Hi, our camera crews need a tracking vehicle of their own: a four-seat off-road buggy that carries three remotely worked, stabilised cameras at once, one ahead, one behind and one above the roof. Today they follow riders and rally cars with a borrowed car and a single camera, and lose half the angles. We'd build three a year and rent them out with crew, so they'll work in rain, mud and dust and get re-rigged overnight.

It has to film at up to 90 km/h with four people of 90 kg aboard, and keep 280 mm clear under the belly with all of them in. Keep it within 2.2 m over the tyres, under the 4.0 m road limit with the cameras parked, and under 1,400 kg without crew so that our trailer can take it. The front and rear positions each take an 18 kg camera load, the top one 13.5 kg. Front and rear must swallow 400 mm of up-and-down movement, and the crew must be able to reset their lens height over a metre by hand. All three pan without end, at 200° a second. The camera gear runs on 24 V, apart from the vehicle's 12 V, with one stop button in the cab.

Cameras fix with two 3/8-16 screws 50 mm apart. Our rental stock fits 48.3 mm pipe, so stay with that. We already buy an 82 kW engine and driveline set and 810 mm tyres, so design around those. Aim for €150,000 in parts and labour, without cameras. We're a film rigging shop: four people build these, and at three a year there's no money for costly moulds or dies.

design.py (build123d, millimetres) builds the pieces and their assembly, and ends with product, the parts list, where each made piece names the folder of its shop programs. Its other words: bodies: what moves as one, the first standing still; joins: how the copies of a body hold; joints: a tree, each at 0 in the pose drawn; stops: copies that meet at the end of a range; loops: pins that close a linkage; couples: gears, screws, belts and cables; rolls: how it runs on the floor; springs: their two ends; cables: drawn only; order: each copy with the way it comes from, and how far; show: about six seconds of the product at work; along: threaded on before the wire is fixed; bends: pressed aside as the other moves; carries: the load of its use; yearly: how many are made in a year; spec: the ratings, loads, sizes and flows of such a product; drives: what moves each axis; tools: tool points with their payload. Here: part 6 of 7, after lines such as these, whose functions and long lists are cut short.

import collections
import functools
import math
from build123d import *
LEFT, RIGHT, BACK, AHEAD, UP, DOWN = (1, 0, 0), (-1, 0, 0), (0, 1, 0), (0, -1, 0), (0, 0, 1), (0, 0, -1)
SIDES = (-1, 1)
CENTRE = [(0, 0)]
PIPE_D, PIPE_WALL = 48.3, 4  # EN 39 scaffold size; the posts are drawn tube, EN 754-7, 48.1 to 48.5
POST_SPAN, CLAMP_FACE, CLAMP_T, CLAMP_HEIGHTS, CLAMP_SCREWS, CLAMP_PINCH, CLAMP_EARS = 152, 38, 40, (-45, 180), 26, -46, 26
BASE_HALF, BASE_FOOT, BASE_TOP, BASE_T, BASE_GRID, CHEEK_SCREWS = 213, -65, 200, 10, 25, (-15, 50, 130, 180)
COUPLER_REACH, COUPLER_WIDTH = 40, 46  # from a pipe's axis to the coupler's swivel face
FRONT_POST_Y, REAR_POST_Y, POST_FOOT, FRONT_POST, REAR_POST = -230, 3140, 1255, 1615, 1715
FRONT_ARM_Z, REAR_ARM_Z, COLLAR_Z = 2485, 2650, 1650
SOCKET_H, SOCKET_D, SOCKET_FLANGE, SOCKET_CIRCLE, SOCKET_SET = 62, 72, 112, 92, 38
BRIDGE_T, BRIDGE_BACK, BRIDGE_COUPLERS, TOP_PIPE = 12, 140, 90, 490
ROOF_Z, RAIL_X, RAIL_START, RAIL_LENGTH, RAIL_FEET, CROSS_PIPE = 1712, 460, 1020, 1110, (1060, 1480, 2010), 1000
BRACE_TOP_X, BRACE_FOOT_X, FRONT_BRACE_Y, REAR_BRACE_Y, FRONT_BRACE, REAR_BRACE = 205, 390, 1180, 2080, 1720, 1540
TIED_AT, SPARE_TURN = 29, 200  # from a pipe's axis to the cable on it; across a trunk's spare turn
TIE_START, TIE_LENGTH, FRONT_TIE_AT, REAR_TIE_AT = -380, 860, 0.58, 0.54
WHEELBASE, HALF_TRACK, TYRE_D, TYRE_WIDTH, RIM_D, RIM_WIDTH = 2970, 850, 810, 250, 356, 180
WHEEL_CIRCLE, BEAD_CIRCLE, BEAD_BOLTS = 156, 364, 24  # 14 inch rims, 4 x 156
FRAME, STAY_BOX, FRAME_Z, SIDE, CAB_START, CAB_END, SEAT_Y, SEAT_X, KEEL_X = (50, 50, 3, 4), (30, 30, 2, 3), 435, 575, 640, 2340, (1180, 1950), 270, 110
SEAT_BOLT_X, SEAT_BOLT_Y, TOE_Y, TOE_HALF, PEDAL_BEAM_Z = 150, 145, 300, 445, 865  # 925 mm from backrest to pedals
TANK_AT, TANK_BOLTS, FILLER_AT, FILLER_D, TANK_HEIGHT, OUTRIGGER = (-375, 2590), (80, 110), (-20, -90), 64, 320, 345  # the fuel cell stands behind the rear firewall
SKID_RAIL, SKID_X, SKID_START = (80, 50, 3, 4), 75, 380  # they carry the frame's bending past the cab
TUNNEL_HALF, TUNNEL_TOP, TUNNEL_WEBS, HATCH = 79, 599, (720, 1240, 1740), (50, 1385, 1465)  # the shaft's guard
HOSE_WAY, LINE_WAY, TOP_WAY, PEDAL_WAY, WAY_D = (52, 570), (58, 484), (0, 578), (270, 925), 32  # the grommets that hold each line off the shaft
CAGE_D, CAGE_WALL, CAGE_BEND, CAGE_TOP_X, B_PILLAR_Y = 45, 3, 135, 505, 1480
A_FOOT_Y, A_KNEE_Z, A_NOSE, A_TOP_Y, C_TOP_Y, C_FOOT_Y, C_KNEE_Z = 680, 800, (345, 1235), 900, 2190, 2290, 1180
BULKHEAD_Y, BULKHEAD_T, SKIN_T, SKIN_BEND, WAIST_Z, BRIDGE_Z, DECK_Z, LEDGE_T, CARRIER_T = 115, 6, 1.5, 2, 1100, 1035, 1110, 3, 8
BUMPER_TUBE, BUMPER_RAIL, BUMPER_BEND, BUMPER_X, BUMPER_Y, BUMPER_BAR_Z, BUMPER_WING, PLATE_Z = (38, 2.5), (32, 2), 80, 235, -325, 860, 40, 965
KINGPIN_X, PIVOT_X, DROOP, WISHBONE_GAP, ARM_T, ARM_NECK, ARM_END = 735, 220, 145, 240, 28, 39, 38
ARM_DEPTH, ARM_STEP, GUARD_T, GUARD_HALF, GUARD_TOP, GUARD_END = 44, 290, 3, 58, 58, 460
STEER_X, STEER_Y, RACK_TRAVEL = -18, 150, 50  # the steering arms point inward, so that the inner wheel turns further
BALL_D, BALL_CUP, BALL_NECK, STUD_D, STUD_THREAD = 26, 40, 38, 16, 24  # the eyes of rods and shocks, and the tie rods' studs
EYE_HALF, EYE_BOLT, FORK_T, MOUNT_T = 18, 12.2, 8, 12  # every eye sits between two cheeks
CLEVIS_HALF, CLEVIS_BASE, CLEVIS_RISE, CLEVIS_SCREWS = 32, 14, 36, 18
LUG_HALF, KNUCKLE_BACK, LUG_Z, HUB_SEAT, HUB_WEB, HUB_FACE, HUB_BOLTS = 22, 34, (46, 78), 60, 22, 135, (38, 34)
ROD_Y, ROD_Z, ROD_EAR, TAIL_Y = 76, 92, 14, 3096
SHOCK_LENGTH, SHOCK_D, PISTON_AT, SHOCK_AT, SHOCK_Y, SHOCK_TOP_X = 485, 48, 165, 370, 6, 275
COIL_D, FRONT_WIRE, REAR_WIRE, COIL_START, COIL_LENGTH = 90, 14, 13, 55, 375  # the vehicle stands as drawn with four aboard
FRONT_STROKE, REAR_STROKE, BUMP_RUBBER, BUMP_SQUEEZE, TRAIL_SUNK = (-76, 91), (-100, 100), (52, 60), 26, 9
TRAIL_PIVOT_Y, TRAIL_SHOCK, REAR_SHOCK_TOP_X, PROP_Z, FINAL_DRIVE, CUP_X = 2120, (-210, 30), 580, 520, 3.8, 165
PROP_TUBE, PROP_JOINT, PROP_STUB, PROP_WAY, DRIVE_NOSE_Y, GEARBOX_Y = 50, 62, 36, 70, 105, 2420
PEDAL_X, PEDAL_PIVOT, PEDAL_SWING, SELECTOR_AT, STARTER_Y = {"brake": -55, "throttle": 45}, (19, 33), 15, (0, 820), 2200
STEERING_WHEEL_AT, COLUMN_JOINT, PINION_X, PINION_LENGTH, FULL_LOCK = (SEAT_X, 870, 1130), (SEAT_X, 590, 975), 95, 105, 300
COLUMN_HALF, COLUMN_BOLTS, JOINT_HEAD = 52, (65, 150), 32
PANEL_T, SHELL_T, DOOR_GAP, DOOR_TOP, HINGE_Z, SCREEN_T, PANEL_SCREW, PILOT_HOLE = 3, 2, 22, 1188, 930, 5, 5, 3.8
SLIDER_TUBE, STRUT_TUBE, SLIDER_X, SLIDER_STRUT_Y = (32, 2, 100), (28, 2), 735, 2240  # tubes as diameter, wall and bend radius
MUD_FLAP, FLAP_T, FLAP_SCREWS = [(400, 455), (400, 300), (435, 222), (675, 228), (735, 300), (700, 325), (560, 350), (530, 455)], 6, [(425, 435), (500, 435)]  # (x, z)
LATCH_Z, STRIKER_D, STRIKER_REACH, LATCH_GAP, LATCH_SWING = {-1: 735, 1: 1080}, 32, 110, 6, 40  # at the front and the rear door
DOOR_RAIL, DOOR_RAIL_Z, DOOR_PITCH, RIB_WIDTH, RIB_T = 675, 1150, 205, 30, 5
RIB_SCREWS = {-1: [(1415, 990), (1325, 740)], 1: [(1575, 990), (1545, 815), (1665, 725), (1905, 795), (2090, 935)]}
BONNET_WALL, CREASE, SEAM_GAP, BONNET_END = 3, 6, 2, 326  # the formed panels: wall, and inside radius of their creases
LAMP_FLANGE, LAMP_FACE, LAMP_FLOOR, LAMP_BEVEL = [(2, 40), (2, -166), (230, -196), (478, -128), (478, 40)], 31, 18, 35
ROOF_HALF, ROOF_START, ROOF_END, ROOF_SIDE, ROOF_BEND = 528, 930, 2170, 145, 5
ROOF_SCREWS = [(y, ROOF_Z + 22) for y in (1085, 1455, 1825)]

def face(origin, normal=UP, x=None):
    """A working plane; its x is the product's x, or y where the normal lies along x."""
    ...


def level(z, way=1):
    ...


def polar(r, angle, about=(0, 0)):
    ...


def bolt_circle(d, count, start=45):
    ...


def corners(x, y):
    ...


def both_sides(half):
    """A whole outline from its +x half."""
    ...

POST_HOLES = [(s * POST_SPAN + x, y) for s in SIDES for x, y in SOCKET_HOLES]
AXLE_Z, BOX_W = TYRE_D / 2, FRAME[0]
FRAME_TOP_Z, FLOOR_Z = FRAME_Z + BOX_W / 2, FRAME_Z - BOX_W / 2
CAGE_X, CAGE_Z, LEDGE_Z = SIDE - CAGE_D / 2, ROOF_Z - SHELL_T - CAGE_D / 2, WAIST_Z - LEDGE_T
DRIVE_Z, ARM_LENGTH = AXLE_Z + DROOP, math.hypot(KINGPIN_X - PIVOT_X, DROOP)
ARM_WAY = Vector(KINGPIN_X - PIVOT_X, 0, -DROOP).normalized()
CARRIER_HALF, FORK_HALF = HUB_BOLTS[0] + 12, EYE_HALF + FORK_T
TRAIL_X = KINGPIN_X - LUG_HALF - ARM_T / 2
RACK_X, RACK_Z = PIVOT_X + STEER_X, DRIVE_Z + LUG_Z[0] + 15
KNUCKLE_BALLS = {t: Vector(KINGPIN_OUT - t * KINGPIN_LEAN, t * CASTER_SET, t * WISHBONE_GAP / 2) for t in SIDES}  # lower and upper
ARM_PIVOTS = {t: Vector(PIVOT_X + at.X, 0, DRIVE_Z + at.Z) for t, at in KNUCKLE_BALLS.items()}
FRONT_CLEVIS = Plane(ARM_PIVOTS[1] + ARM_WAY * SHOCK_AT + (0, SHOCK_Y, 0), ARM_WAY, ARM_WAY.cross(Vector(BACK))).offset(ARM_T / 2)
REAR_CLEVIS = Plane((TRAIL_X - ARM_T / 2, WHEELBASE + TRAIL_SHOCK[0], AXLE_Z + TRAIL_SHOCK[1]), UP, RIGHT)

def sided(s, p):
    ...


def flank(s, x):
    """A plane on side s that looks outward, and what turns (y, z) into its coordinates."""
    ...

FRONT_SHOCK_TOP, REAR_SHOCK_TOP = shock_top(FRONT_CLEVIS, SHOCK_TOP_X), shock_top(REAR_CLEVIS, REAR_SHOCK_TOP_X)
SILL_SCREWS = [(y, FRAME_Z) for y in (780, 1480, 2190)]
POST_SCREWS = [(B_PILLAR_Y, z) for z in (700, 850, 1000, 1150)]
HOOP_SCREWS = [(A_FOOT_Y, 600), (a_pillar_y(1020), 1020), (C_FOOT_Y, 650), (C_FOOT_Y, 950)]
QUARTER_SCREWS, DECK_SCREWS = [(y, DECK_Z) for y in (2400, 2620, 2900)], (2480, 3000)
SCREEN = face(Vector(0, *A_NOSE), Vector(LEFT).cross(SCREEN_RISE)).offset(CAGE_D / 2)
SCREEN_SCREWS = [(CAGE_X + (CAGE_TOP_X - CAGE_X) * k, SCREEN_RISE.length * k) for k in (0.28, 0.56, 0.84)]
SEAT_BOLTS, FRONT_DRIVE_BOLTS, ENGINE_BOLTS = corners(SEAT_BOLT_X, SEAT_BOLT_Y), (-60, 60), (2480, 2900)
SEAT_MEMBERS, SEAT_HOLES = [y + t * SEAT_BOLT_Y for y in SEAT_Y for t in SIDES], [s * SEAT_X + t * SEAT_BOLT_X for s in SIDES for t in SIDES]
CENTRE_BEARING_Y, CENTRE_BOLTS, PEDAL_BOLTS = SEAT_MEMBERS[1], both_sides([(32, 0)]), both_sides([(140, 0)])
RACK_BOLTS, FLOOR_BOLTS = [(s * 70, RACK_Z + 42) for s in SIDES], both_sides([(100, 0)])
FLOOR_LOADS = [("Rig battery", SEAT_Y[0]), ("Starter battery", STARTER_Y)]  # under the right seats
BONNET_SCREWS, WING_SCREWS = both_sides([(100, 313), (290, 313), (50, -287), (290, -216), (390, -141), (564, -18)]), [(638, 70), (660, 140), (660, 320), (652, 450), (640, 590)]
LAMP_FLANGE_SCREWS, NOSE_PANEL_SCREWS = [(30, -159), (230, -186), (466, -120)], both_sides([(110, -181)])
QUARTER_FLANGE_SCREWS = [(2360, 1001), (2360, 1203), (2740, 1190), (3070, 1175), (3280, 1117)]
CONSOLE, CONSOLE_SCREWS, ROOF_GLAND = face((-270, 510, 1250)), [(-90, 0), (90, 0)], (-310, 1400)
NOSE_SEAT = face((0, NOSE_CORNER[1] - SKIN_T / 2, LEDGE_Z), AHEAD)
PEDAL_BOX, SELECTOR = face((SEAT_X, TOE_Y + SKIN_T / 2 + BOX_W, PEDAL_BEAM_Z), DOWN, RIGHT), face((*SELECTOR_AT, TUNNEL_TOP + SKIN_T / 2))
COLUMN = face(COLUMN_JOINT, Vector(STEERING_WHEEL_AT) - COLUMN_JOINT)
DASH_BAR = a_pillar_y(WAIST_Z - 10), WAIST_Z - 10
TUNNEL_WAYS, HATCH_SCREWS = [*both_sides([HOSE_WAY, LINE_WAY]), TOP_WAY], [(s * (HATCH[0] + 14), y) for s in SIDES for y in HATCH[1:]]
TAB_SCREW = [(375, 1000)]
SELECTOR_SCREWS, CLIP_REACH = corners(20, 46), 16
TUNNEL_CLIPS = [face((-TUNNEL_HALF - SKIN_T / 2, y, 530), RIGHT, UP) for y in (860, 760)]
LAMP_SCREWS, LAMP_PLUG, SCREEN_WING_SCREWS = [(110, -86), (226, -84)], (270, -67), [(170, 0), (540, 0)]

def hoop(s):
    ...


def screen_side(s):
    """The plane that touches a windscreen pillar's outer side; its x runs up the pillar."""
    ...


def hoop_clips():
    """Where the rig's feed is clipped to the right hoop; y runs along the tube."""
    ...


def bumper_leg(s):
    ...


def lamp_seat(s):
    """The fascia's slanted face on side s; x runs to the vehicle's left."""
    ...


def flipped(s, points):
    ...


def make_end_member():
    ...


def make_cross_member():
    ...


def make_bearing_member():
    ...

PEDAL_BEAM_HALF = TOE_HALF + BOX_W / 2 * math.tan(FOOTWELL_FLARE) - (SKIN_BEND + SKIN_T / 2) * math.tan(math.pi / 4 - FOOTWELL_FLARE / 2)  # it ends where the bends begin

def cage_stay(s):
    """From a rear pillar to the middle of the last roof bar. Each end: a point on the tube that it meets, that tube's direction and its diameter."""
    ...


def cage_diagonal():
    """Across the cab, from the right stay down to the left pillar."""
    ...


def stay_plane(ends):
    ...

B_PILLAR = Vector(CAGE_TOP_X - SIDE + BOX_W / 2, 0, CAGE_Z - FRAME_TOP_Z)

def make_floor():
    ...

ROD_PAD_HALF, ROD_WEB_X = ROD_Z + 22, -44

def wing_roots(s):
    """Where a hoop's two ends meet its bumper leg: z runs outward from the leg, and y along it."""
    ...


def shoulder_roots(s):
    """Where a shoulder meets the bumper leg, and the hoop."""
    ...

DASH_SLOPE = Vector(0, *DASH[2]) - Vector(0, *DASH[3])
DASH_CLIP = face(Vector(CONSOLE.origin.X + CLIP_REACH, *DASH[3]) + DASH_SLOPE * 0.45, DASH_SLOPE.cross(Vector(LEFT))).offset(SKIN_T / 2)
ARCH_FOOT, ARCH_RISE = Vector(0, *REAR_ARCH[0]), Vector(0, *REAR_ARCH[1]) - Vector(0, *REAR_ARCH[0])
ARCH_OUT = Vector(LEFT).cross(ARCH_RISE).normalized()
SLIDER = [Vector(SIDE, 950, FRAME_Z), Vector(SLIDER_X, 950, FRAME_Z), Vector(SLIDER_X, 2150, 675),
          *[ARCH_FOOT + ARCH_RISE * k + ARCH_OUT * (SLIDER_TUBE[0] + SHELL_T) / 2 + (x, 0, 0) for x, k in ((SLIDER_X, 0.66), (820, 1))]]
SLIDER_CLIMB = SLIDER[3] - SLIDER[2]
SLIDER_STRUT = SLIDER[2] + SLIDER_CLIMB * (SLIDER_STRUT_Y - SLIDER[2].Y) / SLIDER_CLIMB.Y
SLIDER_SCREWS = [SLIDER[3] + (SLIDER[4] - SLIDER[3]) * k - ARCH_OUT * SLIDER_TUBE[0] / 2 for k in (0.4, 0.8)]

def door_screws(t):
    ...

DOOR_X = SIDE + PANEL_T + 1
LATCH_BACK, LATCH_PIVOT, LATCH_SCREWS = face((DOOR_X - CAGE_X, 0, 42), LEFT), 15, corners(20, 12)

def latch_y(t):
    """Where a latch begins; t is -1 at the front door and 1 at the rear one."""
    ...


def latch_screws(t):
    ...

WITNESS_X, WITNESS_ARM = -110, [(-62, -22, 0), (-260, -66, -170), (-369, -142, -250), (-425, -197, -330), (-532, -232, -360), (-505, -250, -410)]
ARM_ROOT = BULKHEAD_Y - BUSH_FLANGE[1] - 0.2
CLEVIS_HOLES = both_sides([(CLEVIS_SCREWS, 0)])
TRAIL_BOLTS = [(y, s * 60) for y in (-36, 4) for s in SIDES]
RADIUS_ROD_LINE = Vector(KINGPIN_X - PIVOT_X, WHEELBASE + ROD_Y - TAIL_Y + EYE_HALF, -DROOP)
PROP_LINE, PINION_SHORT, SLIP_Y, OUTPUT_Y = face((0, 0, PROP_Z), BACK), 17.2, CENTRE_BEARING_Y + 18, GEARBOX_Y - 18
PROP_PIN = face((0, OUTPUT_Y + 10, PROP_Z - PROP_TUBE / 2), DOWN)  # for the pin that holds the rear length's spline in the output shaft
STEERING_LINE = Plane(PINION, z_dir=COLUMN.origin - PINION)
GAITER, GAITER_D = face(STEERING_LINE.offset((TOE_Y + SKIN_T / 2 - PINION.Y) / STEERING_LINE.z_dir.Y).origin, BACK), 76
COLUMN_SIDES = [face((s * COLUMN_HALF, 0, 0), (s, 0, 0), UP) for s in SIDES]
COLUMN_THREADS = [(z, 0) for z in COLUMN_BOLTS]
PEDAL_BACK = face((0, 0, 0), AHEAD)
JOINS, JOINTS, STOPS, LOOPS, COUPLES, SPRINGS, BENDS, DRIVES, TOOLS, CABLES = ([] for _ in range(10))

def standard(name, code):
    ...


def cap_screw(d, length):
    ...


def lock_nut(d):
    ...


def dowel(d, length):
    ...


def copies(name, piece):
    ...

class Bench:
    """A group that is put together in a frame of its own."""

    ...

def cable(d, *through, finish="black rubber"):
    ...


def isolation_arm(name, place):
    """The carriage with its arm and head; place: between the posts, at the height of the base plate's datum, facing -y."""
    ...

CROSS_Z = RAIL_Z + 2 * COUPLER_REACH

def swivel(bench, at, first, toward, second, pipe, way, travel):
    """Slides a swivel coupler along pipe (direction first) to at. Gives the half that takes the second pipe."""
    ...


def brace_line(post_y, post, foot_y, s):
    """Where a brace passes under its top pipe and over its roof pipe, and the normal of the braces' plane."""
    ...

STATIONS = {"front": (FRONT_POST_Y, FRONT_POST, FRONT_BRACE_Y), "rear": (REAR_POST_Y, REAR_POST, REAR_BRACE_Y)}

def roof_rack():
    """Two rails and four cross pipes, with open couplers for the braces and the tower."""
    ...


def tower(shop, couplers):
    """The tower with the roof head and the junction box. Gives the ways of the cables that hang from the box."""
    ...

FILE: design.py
def station(shop, name, couplers, arm_z, tie_at):
    """Two posts with their arm, bridge, braces and cross tie. Gives the way of its trunk cable from the roof."""
    post_y, post, foot_y = STATIONS[name]
    front, title, top = name == "front", name.capitalize(), POST_FOOT + post
    mast = Bench(name + " mast", Pos(0, post_y, 0) * Rot(0, 0, 0 if front else 180))
    mast.steps = shop.steps

    def sockets(bench, z, way):
        places = [face((s * POST_SPAN, 0, z), (0, 0, way), (s, 0, 0) if s == way else BACK).location for s in SIDES]
        names = [bench.put("Pipe socket", "chassis", at) for at in places]
        bench.each(cap_screw(8, 20), "chassis", level(z + 12 * way, way), POST_HOLES, 70)
        return names, places

    def set_screws(places):
        for at in places:
            for way in (LEFT, BACK):
                mast.put(standard("Set screw M10x12", "ISO4026 M10x12"), "chassis", at * face(Vector(way) * (PIPE_D / 2 + 12) + (0, 0, SOCKET_SET), way).location, travel=20)

    ties, hangers, braces = [], [], []
    for s, coupler in zip(SIDES[::-1], couplers[::-1]):
        head, foot, normal = brace_line(post_y, post, foot_y, s)
        down, knot = (foot - head).normalized(), head + (foot - head) * tie_at
        brace = shop.put(title + " brace", "chassis", Plane(head - down * 40, normal, down), -down, 120, clamp=coupler)
        braces.append(brace)
        sense = -s * math.copysign(1, normal.Y)
        ties.append(swivel(shop, knot, down * sense, -normal, LEFT, brace, -down, (knot - head).length + 70))
        hangers.append(swivel(shop, head, down * sense, normal, LEFT, brace, -down, 70))
    knot -= normal * 2 * COUPLER_REACH
    shop.put("Brace tie", "chassis", face((TIE_START, knot.Y, knot.Z), LEFT), travel=TIE_LENGTH, clamp=ties)

    feet, places = sockets(mast, POST_FOOT, 1)
    posts = mast.each(title + " post", "chassis", level(POST_FOOT), [(s * POST_SPAN, 0) for s in SIDES], 80)
    set_screws(places)
    lowest, below, after = POST_FOOT + SOCKET_H, feet[1], {}
    arm = isolation_arm(name, mast.place * Pos(0, 0, arm_z))
    if front:
        for k, (s, word) in enumerate(zip(SIDES, ("right", "left"))):
            body, at = word + " collar", face((s * POST_SPAN, 0, COLLAR_Z), (0, 0, s), AHEAD).location
            below = mast.put("Post collar", body, at, UP, top - COLLAR_Z + 40)
            mast.put("Tommy screw", body, at * face((CLAMP_PINCH, CLAMP_EARS / 2, 0), BACK).location)
            span = (POST_FOOT + SOCKET_H + CLAMP_T / 2 - COLLAR_Z, arm_z + BASE_FOOT - CLAMP_T / 2 - COLLAR_Z)
            mast.joint(body + " height", "slide", "chassis", body, at.position, UP, span, holds_by=[below, posts[k]])
            STOPS.extend({"joint": body + " height", "at": end, "between": [below, other]} for end, other in zip(span, (feet[k], arm.clamps[2 - 2 * k])))
            after[body + " height"] = span[0]
        lowest += CLAMP_T
    mast.add(arm, UP, top - arm_z - BASE_FOOT + 20)
    bridge = Bench(name + " bridge", mast.place)
    bridge.put("Top bridge", "chassis", level(top))
    caps, places = sockets(bridge, top, -1)
    hangers += [bridge.put("Half coupler", "chassis", Plane((s * BRIDGE_COUPLERS, BRIDGE_BACK, top - COUPLER_REACH), UP, LEFT), DOWN) for s in SIDES]
    bridge.each(cap_screw(12, 25), "chassis", level(top + BRIDGE_T), both_sides([(BRIDGE_COUPLERS, BRIDGE_BACK)]))
    mast.add(bridge, UP, 90)
    set_screws(places)
    span = (lowest - arm_z - BASE_FOOT, top - SOCKET_H - arm_z - BASE_TOP)
    mast.joint(name + " height", "slide", "chassis", name + " carriage", (POST_SPAN, 0, arm_z), UP, span, holds_by=[arm.clamps[0], posts[1]], **({"after": after} if front else {}))
    STOPS.extend({"joint": name + " height", "at": end, "between": pair} for end, pair in zip(span, ([arm.clamps[0], below], [arm.clamps[1], caps[1]])))

    mast.put("Top pipe", "chassis", face((-TOP_PIPE / 2, BRIDGE_BACK, top - COUPLER_REACH), LEFT), travel=TOP_PIPE, clamp=hangers)
    # Up the right brace, then in a loop that is long enough for the carriage's travel.
    runs = ((foot - head).length - 90, (knot - head).dot(down), 600, 300)
    for run, lean in zip(runs[2:], (1, -1)):
        shop.put("Cable tie", "chassis", Plane(head + down * run, normal, down * lean), tie=brace)
        shop.steps[-1] = {"put": shop.steps[-1]["put"], "in_place": "tied"}
    if front:
        left, foot_left, _ = brace_line(post_y, post, foot_y, 1)
        shop.put("Cable tie", "chassis", Plane(left + (foot_left - left) * (tie_at + 0.12), normal, foot_left - left), tie=braces[0])
        shop.steps[-1] = {"put": shop.steps[-1]["put"], "in_place": "tied"}
    tied = [shop.via("chassis", head + down * run + normal * (TIED_AT + 8 * (k == 1)), -down) for k, run in enumerate(runs)]
    s, entry = 1 if front else -1, arm_z + 70
    spare = []  # one turn lies behind the base plate, and is let out as the carriage goes down
    for k in range(4):
        (x, z), (u, w) = polar(SPARE_TURN / 2, 90 * k), polar(1, 90 * k + 90)
        spare.append(mast.via("chassis", (s * x, 110 - 8 * k, entry + z), (s * u, 0, w)))
    return [*tied, mast.via("chassis", (-s * 120, 230, top - 230), (s, -1, -2)), mast.via("chassis", (0, 120, arm_z - 160), (s, 0, 0)), *spare,
            mast.via("chassis", (s * 45, 86, entry - 45), (-s, 0, 3)), mast.via(name + " carriage", (0, 40, entry), AHEAD), *arm.lead]


WORD, SLIDERS = {-1: "right", 1: "left"}, {-1: "Rock slider", 1: "Left rock slider"}


def sheet_screws(bench, plane, points, body="chassis"):
    bench.each(standard("Tapping screw 4.8x13", "TAPPING 4.8x13"), body, plane, points, 20)


def panel_screws(bench, plane, points, travel=20, body="chassis"):
    bench.each(standard("Button screw M5x12", "ISO7380 M5x12"), body, plane, points, travel)


def handed(s, y, t, x=0, z=0):
    """Stands a plate of thickness t across the vehicle behind y, its x running outward on side s."""
    return face((s * x, y + t * (s > 0), z), (0, -s, 0), (s, 0, 0))


def welded_frame():
    """MIG welded in a jig, then coated."""
    jig = Bench("frame")

    def weld(piece, at, way, *to, travel=80):
        return jig.put(piece, "chassis", at, way, travel, weld=to)

    def across(y):
        return Plane.XZ.offset(-y)  # the plate lies ahead of y

    floor = weld("Floor", level(FLOOR_Z - SKIN_T), UP)
    rows = {CAB_START + BOX_W / 2: "End member", **dict.fromkeys(SEAT_MEMBERS, "Cross member"), CENTRE_BEARING_Y: "Bearing member", CAB_END - BOX_W / 2: "End member"}
    members = [weld(piece, face((BOX_W - SIDE, y, FRAME_Z), LEFT, UP), UP, floor) for y, piece in rows.items()]
    sills = {s: weld("Sill", face((s * (SIDE - BOX_W / 2), CAB_START, FRAME_Z), BACK, (s, 0, 0)), (s, 0, 0), floor, *members) for s in SIDES}
    keels = [weld("Front keel", face((s * KEEL_X, -BULKHEAD_Y, FRAME_Z), BACK, UP), AHEAD, members[0], floor) for s in SIDES]
    tails = [weld("Rear keel", face((s * KEEL_X, CAB_END, FRAME_Z), BACK, UP), BACK, members[-1]) for s in SIDES]
    bolts = [(member, x, y) for member, y in zip(members[1:], SEAT_MEMBERS) for x in SEAT_HOLES] + [(members[2], x, CENTRE_BEARING_Y) for x, _ in CENTRE_BOLTS]
    for s, keel, tail in zip(SIDES, keels, tails):
        weld("Skid rail", face((s * SKID_X, SKID_START + SKID_RAIL[0] / 2, FLOOR_Z - SKIN_T - SKID_RAIL[0] / 2), BACK, UP), DOWN, floor)
        bolts += [(keel, s * KEEL_X, y) for y in FRONT_DRIVE_BOLTS] + [(tail, s * KEEL_X, y) for y in ENGINE_BOLTS]
    for y in (TANK_AT[1] + t * TANK_BOLTS[1] for t in SIDES):
        outrigger = weld("Tank outrigger", face((-KEEL_X - BOX_W / 2, y, FRAME_Z), RIGHT, UP), RIGHT, tails[0])
        bolts += [(outrigger, TANK_AT[0] + s * TANK_BOLTS[0], y) for s in SIDES]
    for member, x, y in bolts:
        weld("Crush tube", Pos(x, y, FLOOR_Z), UP, member)
    webs = [weld("Tunnel web", across(y), UP, floor) for y in TUNNEL_WEBS]
    tunnel = weld("Tunnel", face((0, 0, 0), AHEAD), UP, *members, *webs, travel=160)
    toe_board = weld("Front firewall", Location(), UP, floor, tunnel, *keels, travel=220)
    beam = weld("Pedal beam", face((-PEDAL_BEAM_HALF, PEDAL_BOX.origin.Y - BOX_W / 2, PEDAL_BEAM_Z), LEFT), BACK, toe_board)
    for x, _ in PEDAL_BOLTS:
        weld("Crush tube", face(PEDAL_BOX.origin + (x, 0, 0), AHEAD), BACK, beam)
    hoops, bars = {}, []
    for s in SIDES:
        weld("Trailing arm boss", face((s * SIDE, TRAIL_PIVOT_Y, FRAME_Z), (s, 0, 0)), None, sills[s])
        side, lean = Bench(WORD[s] + " cage side"), sided(s, B_PILLAR)
        hoops[s] = side.put(WORD[s].capitalize() + " hoop", "chassis", weld=[sills[s], *bars])
        side.put("Middle pillar", "chassis", Plane((s * (SIDE - BOX_W / 2), B_PILLAR_Y - 50, FRAME_TOP_Z), Vector(0, s, 0).cross(lean), lean), -lean, weld=[sills[s], hoops[s]])
        jig.add(side, (s, 0, 0), 200)
        if not bars:
            bars = [weld("Roof bar", face((-CAGE_TOP_X, y, CAGE_Z), LEFT, DOWN), LEFT, hoops[s]) for y in RAIL_FEET]
            lean = (hoop(1)[2] - hoop(1)[1]).cross(Vector(LEFT))
            bars += [weld("Waist bar", face((-CAGE_X, y, z), LEFT, x), LEFT, hoops[s]) for y, z, x in ((*DASH_BAR, lean), (C_FOOT_Y, DECK_Z - 70, BACK))]
    for s in SIDES:
        out, x = (s, 0, 0), s * (SIDE - BOX_W / 2)
        for bar, y in zip(bars, RAIL_FEET):
            weld("Roof crush tube", Pos(s * RAIL_X, y, CAGE_Z - CAGE_D / 2), UP, bar)
        weld("Door post", face((x, B_PILLAR_Y, FRAME_TOP_Z), UP, out), out, sills[s])
        post = weld("Slider post", Pos(x, SLIDER_STRUT_Y, FRAME_TOP_Z), out, sills[s])
        weld("Side brace", Plane.YZ.offset(s * CAGE_X - FORK_T / 2), out, sills[s], hoops[s])
        strut = weld("Slider strut", Plane(sided(s, SLIDER_STRUT), SLIDER_CLIMB.cross(Vector(LEFT)), (-s, 0, 0)), out, post)
        weld(SLIDERS[s], Location(), out, sills[s], strut)
        for t, y in zip(SIDES, (A_FOOT_Y, C_FOOT_Y)):
            weld("Striker boss", face((s * CAGE_X, y, LATCH_Z[t]), (0, -t, 0)), None, hoops[s])
        weld("Column bracket", Plane.YZ.offset(SEAT_X + s * (COLUMN_HALF + BULKHEAD_T / 2) - BULKHEAD_T / 2), DOWN, bars[len(RAIL_FEET)])
        weld("Flap hanger", handed(s, CAB_END, CARRIER_T), BACK, members[-1])
    braces = {}
    for s in SIDES:
        braces[s] = weld(WORD[s].capitalize() + " cage stay", stay_plane(cage_stay(s)), None, hoops[s], bars[len(RAIL_FEET) - 1])
        jig.comes((-s * 30, 0, 0), (0, 30, -40), (-s * 20, 0, -40), (0, 300, 0))
    weld("Cage diagonal", stay_plane(cage_diagonal()), None, braces[-1], hoops[1])
    jig.comes((0, 0, -30), (-10, 0, -10), (0, -200, -100))
    rails = [weld("Deck rail", face((s * CAGE_X, C_FOOT_Y, DECK_Z), BACK, RIGHT), BACK, hoops[s]) for s in SIDES]
    for s, rail in zip(SIDES, rails):
        for y in (-FORK_HALF, EYE_HALF):
            weld("Shock hanger", handed(s, REAR_SHOCK_TOP.Y + y, FORK_T, CAGE_X, DECK_Z), DOWN, rail)
        weld("Deck tie", Plane.YZ.offset(s * CAGE_X - FORK_T / 2), (s, 0, 0), rail, hoops[s])
    weld("Rear firewall", across(CAB_END - 10), BACK, members[-1], tunnel)
    tail = weld("Tail bulkhead", across(TAIL_Y + BULKHEAD_T), BACK, *tails, *rails)
    for s in SIDES:
        web = weld("Rod web", face((s * (PIVOT_X + ROD_WEB_X), TAIL_Y - EYE_HALF, DRIVE_Z), (s, 0, 0)), AHEAD, tail)
        weld("Rod pad", handed(s, TAIL_Y - EYE_HALF - FORK_HALF, FORK_T, PIVOT_X, DRIVE_Z), AHEAD, web)
    under = POST_FOOT - CARRIER_T
    gussets = [weld("Tail gusset", face((s * 230 - BULKHEAD_T / 2, TAIL_Y + BULKHEAD_T, under), LEFT), BACK, tail) for s in SIDES]
    weld("Post carrier", Pos(0, REAR_POST_Y, under), UP, tail, *gussets)
    bulkheads = [weld("Shock bulkhead", across(BULKHEAD_Y + BULKHEAD_T), UP, *keels), weld("Nose bulkhead", across(-BULKHEAD_Y), AHEAD, *keels)]
    for s in SIDES:
        bridge = weld("Shock bridge", face((s * SHOCK_TOP_X, 0, BRIDGE_Z), UP, (s, 0, 0)), UP, *bulkheads)
        for y in (-FORK_HALF, EYE_HALF):
            weld("Shock lug", handed(s, SHOCK_Y + y, FORK_T, SHOCK_TOP_X, FRONT_SHOCK_TOP.Z), (s, 0, 0), bridge)
    ledge = weld("Bonnet frame", level(LEDGE_Z), UP, *bulkheads, toe_board)
    for s in SIDES:
        weld("Panel tab", Plane.YZ.offset(s * (SIDE - BULKHEAD_T / 2) - BULKHEAD_T / 2), DOWN, ledge)
    dash = weld("Dash", Plane.YZ, UP, ledge)
    weld("Fascia", Location(), AHEAD, ledge)
    legs = [weld("Right bumper leg", Location(), AHEAD, bulkheads[1], travel=200)]
    rail = weld("Bumper rail", face((-BUMPER_X, BUMPER_Y, BUMPER_BAR_Z), LEFT), LEFT, legs[0])
    legs.append(weld("Left bumper leg", Location(), LEFT, bulkheads[1], rail))
    for s, leg, piece in zip(SIDES, legs, ("Bumper hoop", "Left bumper hoop")):
        loop = weld(piece, Location(), (s, 0, 0), *[weld("Bumper wing", root, None, leg) for root in wing_roots(s)])
        top, foot = shoulder_roots(s)
        weld(WORD[s].capitalize() + " bumper shoulder", Location(), (s, 0, 1), weld("Bumper wing", top, None, leg), weld("Shoulder foot", foot, None, loop))
    knee, foot = (Vector(0, p.Y, p.Z) for p in bumper_leg(1)[1:3])
    weld("Bumper plate", face(foot, Vector(LEFT).cross(knee - foot)).offset(BUMPER_TUBE[0] / 2), None, *legs)
    stays = [weld("Carrier stay", face((s * BUMPER_X, FRONT_POST_Y - 50, under - STAY_BOX[0] / 2), BACK), UP, dash) for s in SIDES]
    weld("Post carrier", Pos(0, FRONT_POST_Y, under), UP, *legs, *stays)
    return jig


def ball_pair(shop, name, on, moves, at, axis, closes=False):
    """A ball joint of the tree, or the one that closes a loop."""
    if closes:
        LOOPS.append({"between": [on, moves], "at": list(at), "axis": list(axis), "type": "ball"})
    else:
        shop.joint(name, "ball", on, moves, at, axis)


def eye_bolt(shop, body, at, behind=FORK_T, ahead=FORK_T, beyond=()):
    """Bolts a spherical eye between two cheeks: the bolt from behind, the nut ahead; beyond: their further way out."""
    length = 10 * math.ceil((behind + 2 * EYE_HALF + ahead + 16) / 10)
    shop.put(cap_screw(12, length), body, face(at + (0, EYE_HALF + behind, 0), BACK))
    shop.comes((0, length + (95 if beyond else 3), 0), *beyond)
    shop.put(lock_nut(12), body, face(at - (0, EYE_HALF + ahead, 0), AHEAD))
    shop.comes((0, -26, 0), *beyond)


def ball_joint(bench, link, body, stud_body, at, toward):
    """Presses a ball joint into a link up to its flange, and locks it with a circlip; toward: where its stud points."""
    cup, _ = bench.step([("Ball cup", body, at), ("Ball stud", stud_body, face(at.origin, toward))], travel=40)
    JOINS.append([cup, link, "press"])
    bench.put("Circlip", body, at.location * level(-ARM_T / 2, -1).location, travel=10, snap=cup)


def tie_rod(shop, name, knuckle, s):
    start = Vector(s * RACK_X, STEER_Y, DRIVE_Z + LUG_Z[0] - BALL_NECK)
    along = sided(s, ARM_WAY)
    end = start + along * ARM_LENGTH
    shop.step([("Tie rod", name, Plane(start, along, along.cross(Vector(0, s, 0)))), ("Tie rod stud", "rack", face(start)), ("Tie rod stud", knuckle, face(end))])
    shop.comes((0, 0, -30), (0, 100, 0), (s * 800, 0, 0))
    ball_pair(shop, name + " ball", "rack", name, start, along)
    ball_pair(shop, name, name, knuckle, end, along, True)


def radius_rod(shop, name, arm, s, z):
    start, line = Vector(s * PIVOT_X, TAIL_Y - EYE_HALF, z), sided(s, RADIUS_ROD_LINE)
    along, end = line.normalized(), start + line
    shop.step([("Radius rod", name, Plane(start, along, Vector(BACK) - along * along.Y)), ("Radius rod ball", "chassis", face(start, BACK)), ("Radius rod ball", arm, face(end, BACK))])
    shop.comes(*([(0, 0, 130), (s * 900, 0, 0)] if z > DRIVE_Z else [(0, 0, -90), along * 800]))
    eye_bolt(shop, "chassis", start, BULKHEAD_T)
    eye_bolt(shop, arm, end, ROD_EAR, ROD_EAR, [(s * 300, 0, math.copysign(300, z - DRIVE_Z))])
    ball_pair(shop, name + " ball", "chassis", name, start, along)
    ball_pair(shop, name, name, arm, end, along, True)


def clevis_on(bench, arm, s, seat):
    """Screws a shock's clevis to a link. Gives the middle of its eye."""
    seat = Plane(sided(s, seat.origin), sided(s, seat.x_dir), sided(s, seat.z_dir))
    bench.put("Shock clevis", arm, seat)
    bench.each(cap_screw(12, 40), arm, seat.location * level(-ARM_T, -1).location, CLEVIS_HOLES, 42)
    return seat.offset(CLEVIS_RISE).origin

def coil_over(shop, name, kind, arm, top, foot, stroke, moves, beyond=()):
    body, shaft, along = name + " shock", name + " shock rod", (foot - top).normalized()
    at, ends = Plane(top, BACK, along), (("chassis", top), (arm, foot))
    group = Bench(name + " coil-over")
    parts = group.step([(kind + " shock body", body, at), (kind + " shock rod", shaft, at), (kind + " bump rubber", shaft, at),
                        *[(kind + " shock ball", end, face(p, BACK)) for end, p in ends]])
    seat = at.offset(COIL_START)
    spring = group.put(kind + " road spring", "chassis", seat, -along, SHOCK_LENGTH)
    group.put("Preload ring", body, at, -along, 100)
    shop.add(group, UP)
    shop.comes(*moves)
    eye_bolt(shop, "chassis", top, beyond=beyond)
    eye_bolt(shop, arm, foot)
    SPRINGS.append({"copy": spring, "from": [body, list(seat.origin)], "to": [shaft, list(seat.offset(COIL_LENGTH).origin)]})
    BENDS.append([parts[2], parts[0]])
    ball_pair(shop, name + " shock ball", "chassis", body, top, along)
    shop.joint(name + " suspension", "slide", body, shaft, foot, along, stroke, holds_by="load")
    STOPS.extend({"joint": name + " suspension", "at": end, "between": parts[:2]} for end in stroke)
    ball_pair(shop, name, shaft, arm, foot, along, True)


def geared(follower, driver, ratio=1):
    """Two parts of one bought unit that turn together, each as (joint, copy)."""
    COUPLES.append({"follows": follower[0], "drive": driver[0], "ratio": ratio, "between": [follower[1], driver[1]], "unit": True})


def half_shaft(shop, name, s, y, drive):
    """The drive cup and the plunging shaft that turn one wheel."""
    start, along = Vector(s * PIVOT_X, y, DRIVE_Z), sided(s, ARM_WAY)
    cup, inner, outer, driven = (f"{name} {body}" for body in ("drive cup", "inner shaft", "outer shaft", "wheel"))
    at = Plane(start, BACK, along)
    bell, shaft, _ = shop.step([("Drive cup", cup, face((0, y, DRIVE_Z), (s, 0, 0))), ("Inner half-shaft", inner, at), ("Outer half-shaft", outer, at)], travel=600)
    shop.joint(cup, "hinge", "chassis", cup, (s * CUP_X, y, DRIVE_Z), LEFT)
    ball_pair(shop, name + " outer joint", driven, outer, start + along * ARM_LENGTH, along)
    shop.joint(name + " plunge", "slide", outer, inner, start + along * 260, along, (-40, 40))
    ball_pair(shop, name, inner, cup, start, LEFT, True)
    geared((cup, bell), drive, 1 / FINAL_DRIVE)
    geared((driven, shaft), (cup, bell))


def hub_on(group, name, s, y, carrier):
    kingpin = face((s * KINGPIN_X, y, AXLE_Z), (s, 0, 0), (0, s, 0))
    group.step([("Hub bearing", carrier, kingpin), ("Wheel hub", name + " wheel", kingpin)], travel=90)
    group.each(cap_screw(10, 35), carrier, face(kingpin.offset(HUB_SEAT - HUB_WEB).origin, (-s, 0, 0)), corners(*HUB_BOLTS), 110)
    group.joint(name + " wheel", "hinge", carrier, name + " wheel", kingpin.offset(80).origin, LEFT)


def wheel(shop, name, s, y):
    kingpin, body = face((s * KINGPIN_X, y, AXLE_Z), (s, 0, 0), (0, s, 0)), name + " wheel"
    tyre, *_ = shop.unit(["Tyre", "Rim", "Bead bolts"], body, kingpin.offset(HALF_TRACK - KINGPIN_X), travel=300)
    shop.each("Wheel nut", body, kingpin.offset(HUB_FACE + 14), bolt_circle(WHEEL_CIRCLE, 4), 110)
    return [body, tyre]


def front_corner(shop, s, drive):
    name, out = "front " + WORD[s], sided(s, ARM_WAY)
    knuckle, kingpin = name + " knuckle", Vector(s * KINGPIN_X, 0, AXLE_Z)
    arms = {-1: name + " lower wishbone", 1: name + " upper wishbone"}
    group = Bench(name + " upright")
    group.put(WORD[s].capitalize() + " knuckle", knuckle, face(kingpin, UP, (s, 0, 0)))
    hub_on(group, name, s, 0, knuckle)
    for t, arm in arms.items():
        link, pivot, outer = Bench(arm), sided(s, ARM_PIVOTS[t]), kingpin + sided(s, KNUCKLE_BALLS[t])
        wishbone = link.put("Wishbone", arm, Plane(pivot, out, out.cross(Vector(0, t, 0))))
        ball_joint(link, wishbone, arm, knuckle, Plane(outer, out, out.cross(Vector(0, -s * t, 0))), (0, 0, -t))
        for k in SIDES:
            link.put("Wishbone bush", arm, face(pivot + (0, k * ARM_ROOT, 0), (0, k, 0)), travel=35, press=wishbone)
        link.put("Wishbone sleeve", "chassis", face(pivot - (0, BULKHEAD_Y, 0), BACK), travel=240)
        if t > 0:
            foot = clevis_on(link, arm, s, FRONT_CLEVIS)
        else:
            at = Plane(pivot - (0, SHOCK_Y, 0), (0, s, 0), out)
            link.put("Arm guard", arm, at, -at.y_dir, 90)
            link.each(cap_screw(12, 50), arm, at.location * face((0, -ARM_T / 2 - GUARD_T, SHOCK_AT), AHEAD, UP).location, CLEVIS_HOLES, 52)
            link.each(lock_nut(12), arm, at.location * face((0, ARM_T / 2, SHOCK_AT), BACK, UP).location, CLEVIS_HOLES, 22)
        group.add(link, (0, 0, t), 40)
        shop.joint(arm + " pivot", "hinge", "chassis", arm, pivot, BACK)
        ball_pair(shop, name + " kingpin", arm, knuckle, outer, sided(s, KNUCKLE_BALLS[1] - KNUCKLE_BALLS[-1]), t > 0)
    half_shaft(shop, name, s, 0, drive)
    shop.add(group, out)
    shop.comes((s * 10, 0, 0), out * 600)
    pivots = [(s * at.X, at.Z) for at in ARM_PIVOTS.values()]
    shop.each(cap_screw(12, 260), "chassis", face((0, -BULKHEAD_Y - BULKHEAD_T, 0), AHEAD), pivots, 270)
    shop.each(lock_nut(12), "chassis", face((0, BULKHEAD_Y + BULKHEAD_T, 0), BACK), [(x, -z) for x, z in pivots], 22)
    coil_over(shop, name, "Front", arms[1], sided(s, FRONT_SHOCK_TOP), foot, FRONT_STROKE, [(0, 0, 14), (s * 120, 0, 0), (0, 90, 0), (s * 600, 0, 0)],
              [(s * 120, 0, 0), (0, 60, 0), (s * 100, 0, -90), (s * 400, 0, 0)])
    tie_rod(shop, name + " tie rod", knuckle, s)


def rear_corner(shop, s, drive):
    name = "rear " + WORD[s]
    arm, kingpin, pivot = name + " trailing arm", Vector(s * KINGPIN_X, WHEELBASE, AXLE_Z), Vector(s * TRAIL_X, TRAIL_PIVOT_Y, FRAME_Z)
    group = Bench(arm)
    blade = group.put("Trailing arm", arm, face((pivot.X, WHEELBASE, AXLE_Z), LEFT))
    ball_joint(group, blade, arm, "chassis", face(pivot, (-s, 0, 0), UP), (-s, 0, 0))
    foot = clevis_on(group, arm, s, REAR_CLEVIS)
    carrier = Bench(name + " carrier")
    carrier.put("Rear carrier", arm, face(kingpin, (0, 0, s), (s, 0, 0)))
    ball_pair(shop, arm + " pivot", "chassis", arm, pivot, LEFT)
    hub_on(carrier, name, s, WHEELBASE, arm)
    group.add(carrier, (s, 0, 0))
    group.each(cap_screw(10, 35), arm, face((s * (TRAIL_X - ARM_T / 2 + TRAIL_SUNK), WHEELBASE, AXLE_Z), (-s, 0, 0)), TRAIL_BOLTS, 46)
    half_shaft(shop, name, s, WHEELBASE, drive)
    shop.add(group, (s, 0, 0), 400)
    coil_over(shop, name, "Rear", arm, sided(s, REAR_SHOCK_TOP), foot, REAR_STROKE, [(-s * 58, 0, 0), (0, 90, 0), (0, 0, 90), (s * 700, 0, 0)])
    for t, word in zip(SIDES, ("lower", "upper")):
        radius_rod(shop, f"{name} {word} radius rod", arm, s, DRIVE_Z + t * ROD_Z)


def driveline(shop):
    """Gives the shafts that drive the front and the rear axle."""
    for y in TUNNEL_WEBS:  # a hand reaches them under the tunnel's edge
        shop.each("Firewall grommet", "chassis", face((0, y, 0), BACK, RIGHT), TUNNEL_WAYS, 20)
    shop.put("Front drive", "chassis", way=LEFT, travel=800)
    # Tubes of 50 x 2, at most 1170 mm between supports: they would whirl at 6000 rpm, and turn at 2470.
    front = "propeller shaft", shop.put("Propeller shaft", "propeller shaft", way=BACK, travel=TAIL_Y + 200)
    shop.put("Centre bearing", "chassis", Pos(0, CENTRE_BEARING_Y, FRAME_TOP_Z))
    shop.comes((0, sum(HATCH[1:]) / 2 - CENTRE_BEARING_Y, 0), (0, 0, 200))
    shop.each(cap_screw(10, 65), "chassis", face((0, CENTRE_BEARING_Y, FLOOR_Z), DOWN), CENTRE_BOLTS, 70)
    rear = "output shaft", shop.put("Rear propeller shaft", "output shaft", way=BACK, travel=TAIL_Y + 200 - SLIP_Y)
    _, engine, shaft = shop.step([("Gearbox", "chassis", Location()), ("Engine", "chassis", Location()), ("Output shaft", "output shaft", Location())])
    shop.comes((0, 40, 0), (0, 0, 100), (0, -100, 0), (0, 0, 900))
    shop.each(cap_screw(10, 65), "chassis", level(FLOOR_Z, -1), [(s * KEEL_X, -y) for s in SIDES for y in FRONT_DRIVE_BOLTS + ENGINE_BOLTS], 70)
    shop.put(dowel(6, PROP_TUBE), "output shaft", PROP_PIN.offset(-PROP_TUBE), travel=200, press=shaft)
    output = "output shaft", shaft
    for (body, _), y in ((output, GEARBOX_Y + 200), (front, CENTRE_BEARING_Y)):
        shop.joint(body, "hinge", "chassis", body, (0, y, PROP_Z), BACK)
    geared(front, rear)
    # The one engine: 82 kW at 2470 rpm of this shaft, and three times that torque with the variator low.
    DRIVES.append({"joint": "output shaft", "by": [engine, shaft], "rated": 316, "peak": 948, "speed": 14820, "brake": True})
    shop.put("Fuel tank", "chassis", Pos(*TANK_AT, FRAME_TOP_Z), travel=720)
    shop.each(cap_screw(10, 65), "chassis", face((*TANK_AT, FLOOR_Z), DOWN), corners(*TANK_BOLTS), 70)
    return front, output


def steering(shop):
    *rack, pinion = shop.step([("Rack housing", "chassis", Location()), ("Rack bar", "rack", Location()), ("Steering pinion", "pinion", STEERING_LINE)], LEFT, 900)
    shop.each(cap_screw(10, 20), "chassis", face((0, BULKHEAD_Y, 0), AHEAD), RACK_BOLTS, 25)
    shop.put("Steering gaiter", "chassis", GAITER, travel=20)
    shaft = shop.put("Steering shaft", "steering shaft", STEERING_LINE)
    shop.comes(STEERING_LINE.z_dir * 115, (0, 0, -100), (0, 280, 0), (0, 130, 200), (700, 0, 0))
    _, column = shop.step([("Column housing", "chassis", COLUMN), ("Steering wheel", "steering wheel", COLUMN)], travel=220)
    for side in COLUMN_SIDES:
        shop.each(cap_screw(8, 20), "chassis", COLUMN.location * side.offset(BULKHEAD_T).location, COLUMN_THREADS)
    shop.joint("steering", "hinge", "chassis", "steering wheel", COLUMN.offset(110).origin, COLUMN.z_dir, (-FULL_LOCK, FULL_LOCK), holds_by="hand")
    for body, z in (("steering shaft", PINION_LENGTH), ("pinion", 40)):
        shop.joint(body, "hinge", "chassis", body, STEERING_LINE.offset(z).origin, STEERING_LINE.z_dir)
    shop.joint("rack", "slide", "chassis", "rack", (0, STEER_Y, RACK_Z), LEFT, (-RACK_TRAVEL, RACK_TRAVEL))
    geared(("steering shaft", shaft), ("steering", column))
    geared(("pinion", pinion), ("steering shaft", shaft))
    geared(("rack", rack[1]), ("pinion", pinion), -RACK_TRAVEL / FULL_LOCK)
    STOPS.extend({"joint": "steering", "at": s * FULL_LOCK, "between": rack} for s in SIDES)


def front_end(shop, drive):
    steering(shop)
    for s in SIDES:
        front_corner(shop, s, drive)
    shop.put("Radiator", "chassis", face((0, -BULKHEAD_Y, 860), BACK))
    shop.comes((0, 30, 0), (0, 0, 800))
    shop.each(cap_screw(8, 20), "chassis", face((0, -BULKHEAD_Y - BULKHEAD_T, 860), AHEAD), both_sides([(200, 0)]))


WALLS = [TOE_Y + SKIN_T / 2, *TUNNEL_WEBS, CAB_END - 10]  # the rear faces of all that crosses the tunnel


def cab(shop):
    for y, way in ((WALLS[0] - SKIN_T, -1), (WALLS[-1], 1)):
        shop.each("Firewall grommet", "chassis", face((0, y, 0), (0, way, 0), (-way, 0, 0)), TUNNEL_WAYS + [PEDAL_WAY] * (way < 0), 20)
    by_doorway = (0, 0, 300), (0, -300, 0), (800, 0, 0)
    shop.put("Tunnel hatch", "chassis", level(SELECTOR.origin.Z))
    shop.comes(*by_doorway)
    sheet_screws(shop, level(SELECTOR.origin.Z + SKIN_T), HATCH_SCREWS)
    shop.comes(*by_doorway)
    # The pedals and the selector have their springs, detents and stops inside.
    pivots = {name + " pedal": PEDAL_BOX.location * Pos(x, *PEDAL_PIVOT) for name, x in PEDAL_X.items()}
    box, *pedals = shop.step([("Pedal box", "chassis", PEDAL_BOX), *[("Pedal", body, at) for body, at in pivots.items()]])
    shop.comes((0, 450, 0), (700, 0, 0))
    shop.each(cap_screw(10, 65), "chassis", PEDAL_BOX.location * PEDAL_BACK.offset(BOX_W).location, PEDAL_BOLTS, 70)
    for pedal, (body, at) in zip(pedals, pivots.items()):
        shop.joint(body, "hinge", "chassis", body, at.position, RIGHT, (0, PEDAL_SWING), holds_by=[box, pedal])
    for row, (battery, y) in zip(SEAT_Y[::-1], FLOOR_LOADS[::-1]):  # all go in by the front doorways
        shop.put(battery, "chassis", Pos(-SEAT_X, y, FLOOR_Z))
        shop.comes((0, 0, 230), (0, 1020 - y, 0), (-700, 0, 0))
        shop.each(cap_screw(8, 20), "chassis", face((-SEAT_X, y, FLOOR_Z - SKIN_T), DOWN), FLOOR_BOLTS)
        for s in SIDES:
            shop.put("Seat" if row == SEAT_Y[0] else "Rear seat", "chassis", Pos(s * SEAT_X, row, FRAME_TOP_Z))
            shop.comes((-s * 4, 0, 3), (0, SEAT_Y[0] - row - 160, 0), (0, 0, 138), (s * 800, 0, 0))
            shop.each(cap_screw(10, 65), "chassis", face((s * SEAT_X, row, FLOOR_Z), DOWN), SEAT_BOLTS, 70)
    pivot = SELECTOR.offset(36)
    selector = shop.step([("Selector housing", "chassis", SELECTOR), ("Selector lever", "selector", pivot)], travel=30)
    sheet_screws(shop, SELECTOR.offset(4), SELECTOR_SCREWS)
    shop.joint("selector", "hinge", "chassis", "selector", pivot.origin, LEFT, (-20, 20), holds_by=selector)
    for at in (*TUNNEL_CLIPS, DASH_CLIP):
        shop.put("Cable clip", "chassis", at)
        sheet_screws(shop, at.offset(3), CENTRE)
    for at in hoop_clips():
        shop.put("Cable clip", "chassis", at)
        panel_screws(shop, at.offset(3), CENTRE)
    shop.unit(["Console", "Stop button"], "chassis", CONSOLE)
    shop.each(cap_screw(8, 20), "chassis", face(CONSOLE.offset(-SKIN_T).origin, DOWN), CONSOLE_SCREWS, 25)


def supply(shop, feed):
    """From the battery through the console's contactor, along the right hoop and through the roof."""
    def via(p, way):
        return shop.via("chassis", p, way)

    z = CONSOLE.origin.Z + 22
    clipped = [via(at.from_local_coords((-CLIP_REACH, 0, 8)), -at.y_dir) for at in (*TUNNEL_CLIPS, DASH_CLIP)]
    overhead = [via(at.from_local_coords((-CLIP_REACH, 0, 8)), at.y_dir) for at in hoop_clips()]
    cable(12, via((-180, SEAT_Y[0] - 115, 520), AHEAD), *clipped[:2], via((-130, 660, 680), (-1, 0, 4)),
          via((-270, 690, 1020), DASH_SLOPE), clipped[2], via((-270, 600, z), (0, -1, 1)))
    cable(12, via((-400, 560, z), RIGHT), via((-490, 610, z + 100), (-1, 3, 4)), *overhead,
          via((ROOF_GLAND[0] - 50, ROOF_GLAND[1] - 50, CAGE_Z - 45), (1, 1, 0)), via((*ROOF_GLAND, ROOF_Z - 16), UP), *feed)


def services(shop):
    """The vehicle's hoses, lines and 12 V leads. Along the tunnel they run from grommet to grommet."""
    def via(p, way, body="chassis"):
        return shop.via(body, p, way)

    def lane(s, way, k, walls, heading=BACK):
        """Through one grommet of each wall: in its middle."""
        x, z = way if k is None else polar(8, 30 + 60 * k, way)
        return [via((s * x, y + heading[1] * reach, z), heading) for y in walls[::heading[1]] for reach in (-6, 6)]

    def from_fuses(k, place):
        y = STARTER_Y - 20 + 11 * k
        return [via((140 - SEAT_X, y, FRAME_Z + 5), LEFT), via((-TUNNEL_HALF, y - 8, FRAME_Z + 10), (4, -2, 1)), *lane(-1, LINE_WAY, place, [*WALLS[:-1], SEAT_MEMBERS[-1] + 10], AHEAD)]

    def from_pedals(k, s):
        start = lane(1, PEDAL_WAY, k, [WALLS[0], PEDAL_BOX.origin.Y - 10], AHEAD)
        return start + [via((x, 235 - 3 * k, 940), RIGHT) for x in (200, -170) if s < 0]

    def down_to_tunnel(s, k):
        return [via((s * 240, 235 - 8 * k, z), DOWN) for z in (850, 580)] + [via((s * 130, 215 - 8 * k, 490), (-s, 0, 0)), *lane(s, LINE_WAY, k, WALLS)]

    cups, behind, tank_y = AXLE_Z + 135, WALLS[-1:], TANK_AT[1] - 170
    for s in SIDES:
        x, out = s * HOSE_WAY[0], (s, 0, 0)
        knuckle, arm = f"front {WORD[s]} knuckle", f"rear {WORD[s]} trailing arm"
        cable(22, via((s * 140, 40 - BULKHEAD_Y, 770), BACK), via((x, BULKHEAD_Y, 770), BACK), via((x, 205, 665), DOWN), *lane(s, HOSE_WAY, None, WALLS),
              via((x, GEARBOX_Y - 14, 645), UP), via((x, GEARBOX_Y - 14, 830), UP), via((x, GEARBOX_Y + 50, 900), BACK))  # coolant
        cable(5, *from_pedals(1 - s, s), via((s * 310, 200, 800), DOWN), via((s * 410, 195, 610), (3 * s, 0, -1)),
              via((s * 660, 95, 590), (4 * s, -1, -1), knuckle), via((s * 803, 36, cups), (4 * s, -1, -1), knuckle))  # brakes
        cable(5, *from_pedals(2 - s, s), *down_to_tunnel(s, 0), via((s * 200, 2385, 486), out), via((s * 520, 2390, 490), out),
              via((s * 704, 2580, 510), BACK, arm), via((s * 704, 2860, 505), BACK, arm), via((s * 803, WHEELBASE - 36, cups), out, arm))
        plug = Plane(lamp_seat(s).location * Pos(s * LAMP_PLUG[0], LAMP_PLUG[1], LAMP_FLOOR - 14))
        cable(5, *from_fuses(1 + s, 2 + s), via((-25 + 4 * s, 245, 570), UP), via((-15 + 4 * s, 245, 900), UP), via((s * 150, 220, 1010), out), via((s * 410, 130, 1000), AHEAD),
              via(plug.origin, plug.z_dir))
    cable(5, *from_fuses(1, 2), via((-100, 245, 540), UP), via((-100, 230, 780), UP), via((-40, 120, 860), AHEAD), via((0, 90 - BULKHEAD_Y, 860), AHEAD))  # fan
    cable(8, *from_fuses(3, None), via((-115, 230, 530), UP), via((-115, 200, 660), UP), via((-32, STEER_Y + 10, RACK_Z + 85), LEFT))  # steering motor
    for d, y, k, ends in ((10, 40, None, [via((-LINE_WAY[0], GEARBOX_Y, LINE_WAY[1]), BACK)]),  # starter and alternator
                          (5, 54, 5, [via((-150, 2395, 510), RIGHT), via((TANK_AT[0] + 60, tank_y, 560), (-1, 2, 0))])):  # fuel pump
        cable(d, via((140 - SEAT_X, STARTER_Y + y - 12, FRAME_Z + 5), LEFT), via((-72, STARTER_Y + y, FRAME_Z + 11), (3, 2, 1)), *lane(-1, LINE_WAY, k, [WALLS[-1] - 20, *behind]), *ends)
    cable(8, via((TANK_AT[0] + 70, TANK_AT[1], FRAME_TOP_Z + TANK_HEIGHT), UP), via((-200, TANK_AT[1], 880), LEFT))  # fuel
    cable(5, *from_pedals(4, 1), *down_to_tunnel(1, 1), via((120, 2380, 570), UP), via((120, GEARBOX_Y, 700), BACK))  # throttle
    for d, s in ((5, -1), (6, 1)):  # key and shift
        cable(d, via(SELECTOR.offset(-10).origin + (s * 7, 0, 0), (0, 1, -1)), *lane(s, TOP_WAY, 5, [SELECTOR_AT[1] + 80, *WALLS[2:]]), via((s * 7, GEARBOX_Y, 620), BACK))


def latch_seat(s, t):
    return face((s * CAGE_X, latch_y(t), LATCH_Z[t]), (0, -t, 0), (s, 0, 0))


def door(bench, s, t, panel):
    end = "front" if t < 0 else "rear"
    name, inward = f"{end} {WORD[s]} door", (-s, 0, 0)
    axis = face((s * (DOOR_X + 7), B_PILLAR_Y + t * (DOOR_GAP - 8), HINGE_Z), (0, 0, s * t), (s, 0, 0))
    hinge = bench.step([("Hinge pin", "chassis", axis), ("Hinge barrel", name, axis)], (s, 0, 0))
    JOINS.append([hinge[0], panel, "weld"])
    bench.put(end.capitalize() + " door", name, Plane.YZ.offset(s * (DOOR_X + PANEL_T / 2) - PANEL_T / 2), (0, t, 0), 20, weld=hinge[1])
    outside, on = flank(s, DOOR_X + PANEL_T)
    bench.put("Door rail", name, face((s * (DOOR_X - STAY_BOX[0] / 2), B_PILLAR_Y + t * 70, DOOR_RAIL_Z), (0, t, 0), (s, 0, 0)), inward)
    bench.put(end.capitalize() + " door rib", name, Plane.YZ.offset(s * (DOOR_X - RIB_T / 2) - RIB_T / 2), inward)
    sheet_screws(bench, outside, on(door_screws(t) + RIB_SCREWS[t]), name)
    at = latch_seat(s, t)
    latch = bench.step([("Latch housing", name, at), ("Latch tongue", name + " latch", at)], inward)
    panel_screws(bench, outside, on(latch_screws(t)), body=name)
    bench.joint(name, "hinge", "chassis", name, axis.origin, -axis.z_dir, (0, 70), holds_by=hinge, after={name + " latch": LATCH_SWING})
    bench.joint(name + " latch", "hinge", name, name + " latch", at.from_local_coords((LATCH_PIVOT, 0, 10)), -at.z_dir, (0, LATCH_SWING), holds_by=latch)


def bodywork(shop):
    shop.put("Nose panel", "chassis", NOSE_SEAT, travel=250)
    sheet_screws(shop, NOSE_SEAT.offset(BONNET_WALL), NOSE_PANEL_SCREWS)
    for s in SIDES:
        shop.put("Tube plug", "chassis", Plane(sided(s, SLIDER[4]), z_dir=sided(s, SLIDER[4] - SLIDER[3])), travel=16, press=SLIDERS[s] + "-1")
        lamp = Bench(WORD[s] + " lamp", lamp_seat(s).location)
        lamp.put(WORD[s].capitalize() + " lamp housing", "chassis")
        lamp.put(WORD[s].capitalize() + " headlamp", "chassis", level(LAMP_FLOOR + 0.1))  # the formed wall may come out so much thicker
        lamp.each(cap_screw(6, 12), "chassis", face((0, 0, LAMP_FLOOR - BONNET_WALL), DOWN, RIGHT), flipped(-s, LAMP_SCREWS))
        shop.add(lamp, UP)
        shop.comes(lamp_seat(s).x_dir * s * 110, lamp_seat(s).z_dir * 300)
        sheet_screws(shop, lamp_seat(s).offset(BONNET_WALL), flipped(s, LAMP_FLANGE_SCREWS))
        shop.comes(lamp_seat(s).z_dir * 300)
    shop.put("Rear deck", "chassis", level(DECK_Z + CAGE_D / 2))
    shop.comes((0, 0, 30), (1200, 0, 0))
    panel_screws(shop, level(DECK_Z + CAGE_D / 2 + SHELL_T), [(s * CAGE_X, y) for s in SIDES for y in DECK_SCREWS])
    for s in SIDES:
        out, skin = (s, 0, 0), Plane.YZ.offset(s * (SIDE + PANEL_T / 2) - PANEL_T / 2)
        outside, on = flank(s, SIDE + PANEL_T)
        side = Bench(WORD[s] + " side")  # TIG welded
        panel = side.put("Side panel", "chassis", skin)
        side.put(WORD[s].capitalize() + " front arch", "chassis", Plane.YZ.offset(s * (SIDE + PANEL_T)), out, weld=panel)
        side.put("Wing ledge", "chassis", face((0, 0, LEDGE_Z + LEDGE_T * (s < 0)), (0, 0, s), out), out, weld=panel)
        for t in SIDES:
            door(side, s, t, panel)
        shop.add(side, out)
        shop.comes((s * 45, 0, 0), (0, 0, 410), (s * 500, 0, 0))
        for t in SIDES:
            shop.put("Striker", "chassis", latch_seat(s, t))
            shop.comes((0, -t * 100, 0), (-s * 25, 0, 0), (0, -t * 200, DOOR_TOP + 130 - LATCH_Z[t]), (s * 300, 0, 0))
        panel_screws(shop, outside, on(SILL_SCREWS + HOOP_SCREWS + POST_SCREWS + TAB_SCREW), 110)
        shop.put("Mud flap", "chassis", handed(s, CAB_END + CARRIER_T, FLAP_T), BACK)
        panel_screws(shop, face((0, CAB_END + CARRIER_T + FLAP_T, 0), BACK), [(s * x, -z) for x, z in FLAP_SCREWS])
    shop.put("Bonnet", "chassis", level(WAIST_Z), LEFT, 1200)
    for s in SIDES:
        shop.put(WORD[s].capitalize() + " brow", "chassis", level(WAIST_Z), (s, 0, 0), 400)
    panel_screws(shop, level(WAIST_Z + BONNET_WALL), BONNET_SCREWS)
    shop.comes((0, 0, 100), (1400, 0, 0))
    for s in SIDES:
        shop.put(WORD[s].capitalize() + " wing", "chassis", level(WAIST_Z))
        shop.comes((0, 0, 70), (s * 450, 0, 0))
        sheet_screws(shop, level(WAIST_Z + BONNET_WALL), flipped(s, WING_SCREWS))
        pillar = screen_side(s)
        shop.put("Screen wing", "chassis", pillar if s > 0 else Plane(pillar.offset(PANEL_T).origin, pillar.x_dir, -pillar.z_dir), (s, 0, 0))
        panel_screws(shop, pillar.offset(PANEL_T), SCREEN_WING_SCREWS)
    screen = shop.put("Windscreen", "chassis", SCREEN)
    panel_screws(shop, SCREEN.offset(SCREEN_T), both_sides(SCREEN_SCREWS))
    shop.put("Sun strip", "chassis", SCREEN.offset(SCREEN_T), glue=screen)
    front = face((0, BUMPER_Y - BUMPER_TUBE[0] / 2, PLATE_Z), AHEAD)
    shop.put("Number plate", "chassis", front)
    panel_screws(shop, front.offset(1), both_sides([(BUMPER_X, 0)]))
    shop.put("Roof", "chassis", face((0, 0, ROOF_Z), AHEAD), UP)
    for s in SIDES:
        shop.put("Roof rib", "chassis", Plane.YZ.offset(s * (ROOF_HALF - (SHELL_T + RIB_T) / 2) - RIB_T / 2), (-s, 0, 0))
        outside, on = flank(s, ROOF_HALF + SHELL_T / 2)
        sheet_screws(shop, outside, on(ROOF_SCREWS))
    shop.put("Grommet", "chassis", Pos(*ROOF_GLAND, ROOF_Z))


def rear_quarter(shop, s):
    """Panel and arch are TIG welded, and come down over the trailing arm."""
    quarter, out = Bench(WORD[s] + " quarter"), (s, 0, 0)
    outside, on = flank(s, SIDE + PANEL_T)
    panel = quarter.put("Quarter panel", "chassis", Plane.YZ.offset(s * (SIDE + PANEL_T / 2) - PANEL_T / 2))
    quarter.put("Left rear arch" if s > 0 else "Rear arch", "chassis", Plane.YZ, out, weld=panel)
    shop.add(quarter, out)
    shop.comes((s * 10, 20, 0), ARCH_RISE, (s * 500, 0, 0))
    panel_screws(shop, outside, on(QUARTER_SCREWS), 110)
    for at in SLIDER_SCREWS:
        panel_screws(shop, face(sided(s, at), -ARCH_OUT).offset(SHELL_T), CENTRE)
    shop.put(WORD[s].capitalize() + " quarter moulding", "chassis", face(outside.origin, out, (0, s, 0)))
    shop.comes((s * 20, 0, 0), (0, 0, 400))
    sheet_screws(shop, outside.offset(BONNET_WALL), on(QUARTER_FLANGE_SCREWS))


shop = Bench("buggy")
shop.add(welded_frame(), UP)
front_drive, rear_drive = driveline(shop)
cab(shop)
front_end(shop, front_drive)
bodywork(shop)
for side in SIDES:
    rear_corner(shop, side, rear_drive)
    rear_quarter(shop, side)
WHEELS = [wheel(shop, f"{end} {WORD[s]}", s, y) for end, y in (("front", 0), ("rear", WHEELBASE)) for s in SIDES]
rack = roof_rack()
shop.add(rack, UP, 200)
shop.each(cap_screw(12, 60), "chassis", level(CAGE_Z - CAGE_D / 2, -1), [(s * RAIL_X, -y) for s in SIDES for y in RAIL_FEET], 70)
shop.put("Witness camera", "chassis", face((WITNESS_X, FRONT_BRACE_Y, CROSS_Z), LEFT), AHEAD, clamp=rack.pipes[FRONT_BRACE_Y])
leads = tower(shop, rack.open["tower"])
supply(shop, leads["feed"])
services(shop)
for end, arm_z, tie_at in (("front", FRONT_ARM_Z, FRONT_TIE_AT), ("rear", REAR_ARM_Z, REAR_TIE_AT)):
    cable(7, *leads[end], *station(shop, end, rack.open[end], arm_z, tie_at))

if __name__ == "__main__":
    assembly = Compound(children=[
        *copies("Floor", make_floor()),  # Floor
        *copies("End member", make_end_member()),  # End member
        *copies("Cross member", make_cross_member()),  # Cross member
        *copies("Bearing member", make_bearing_member()),  # Bearing member
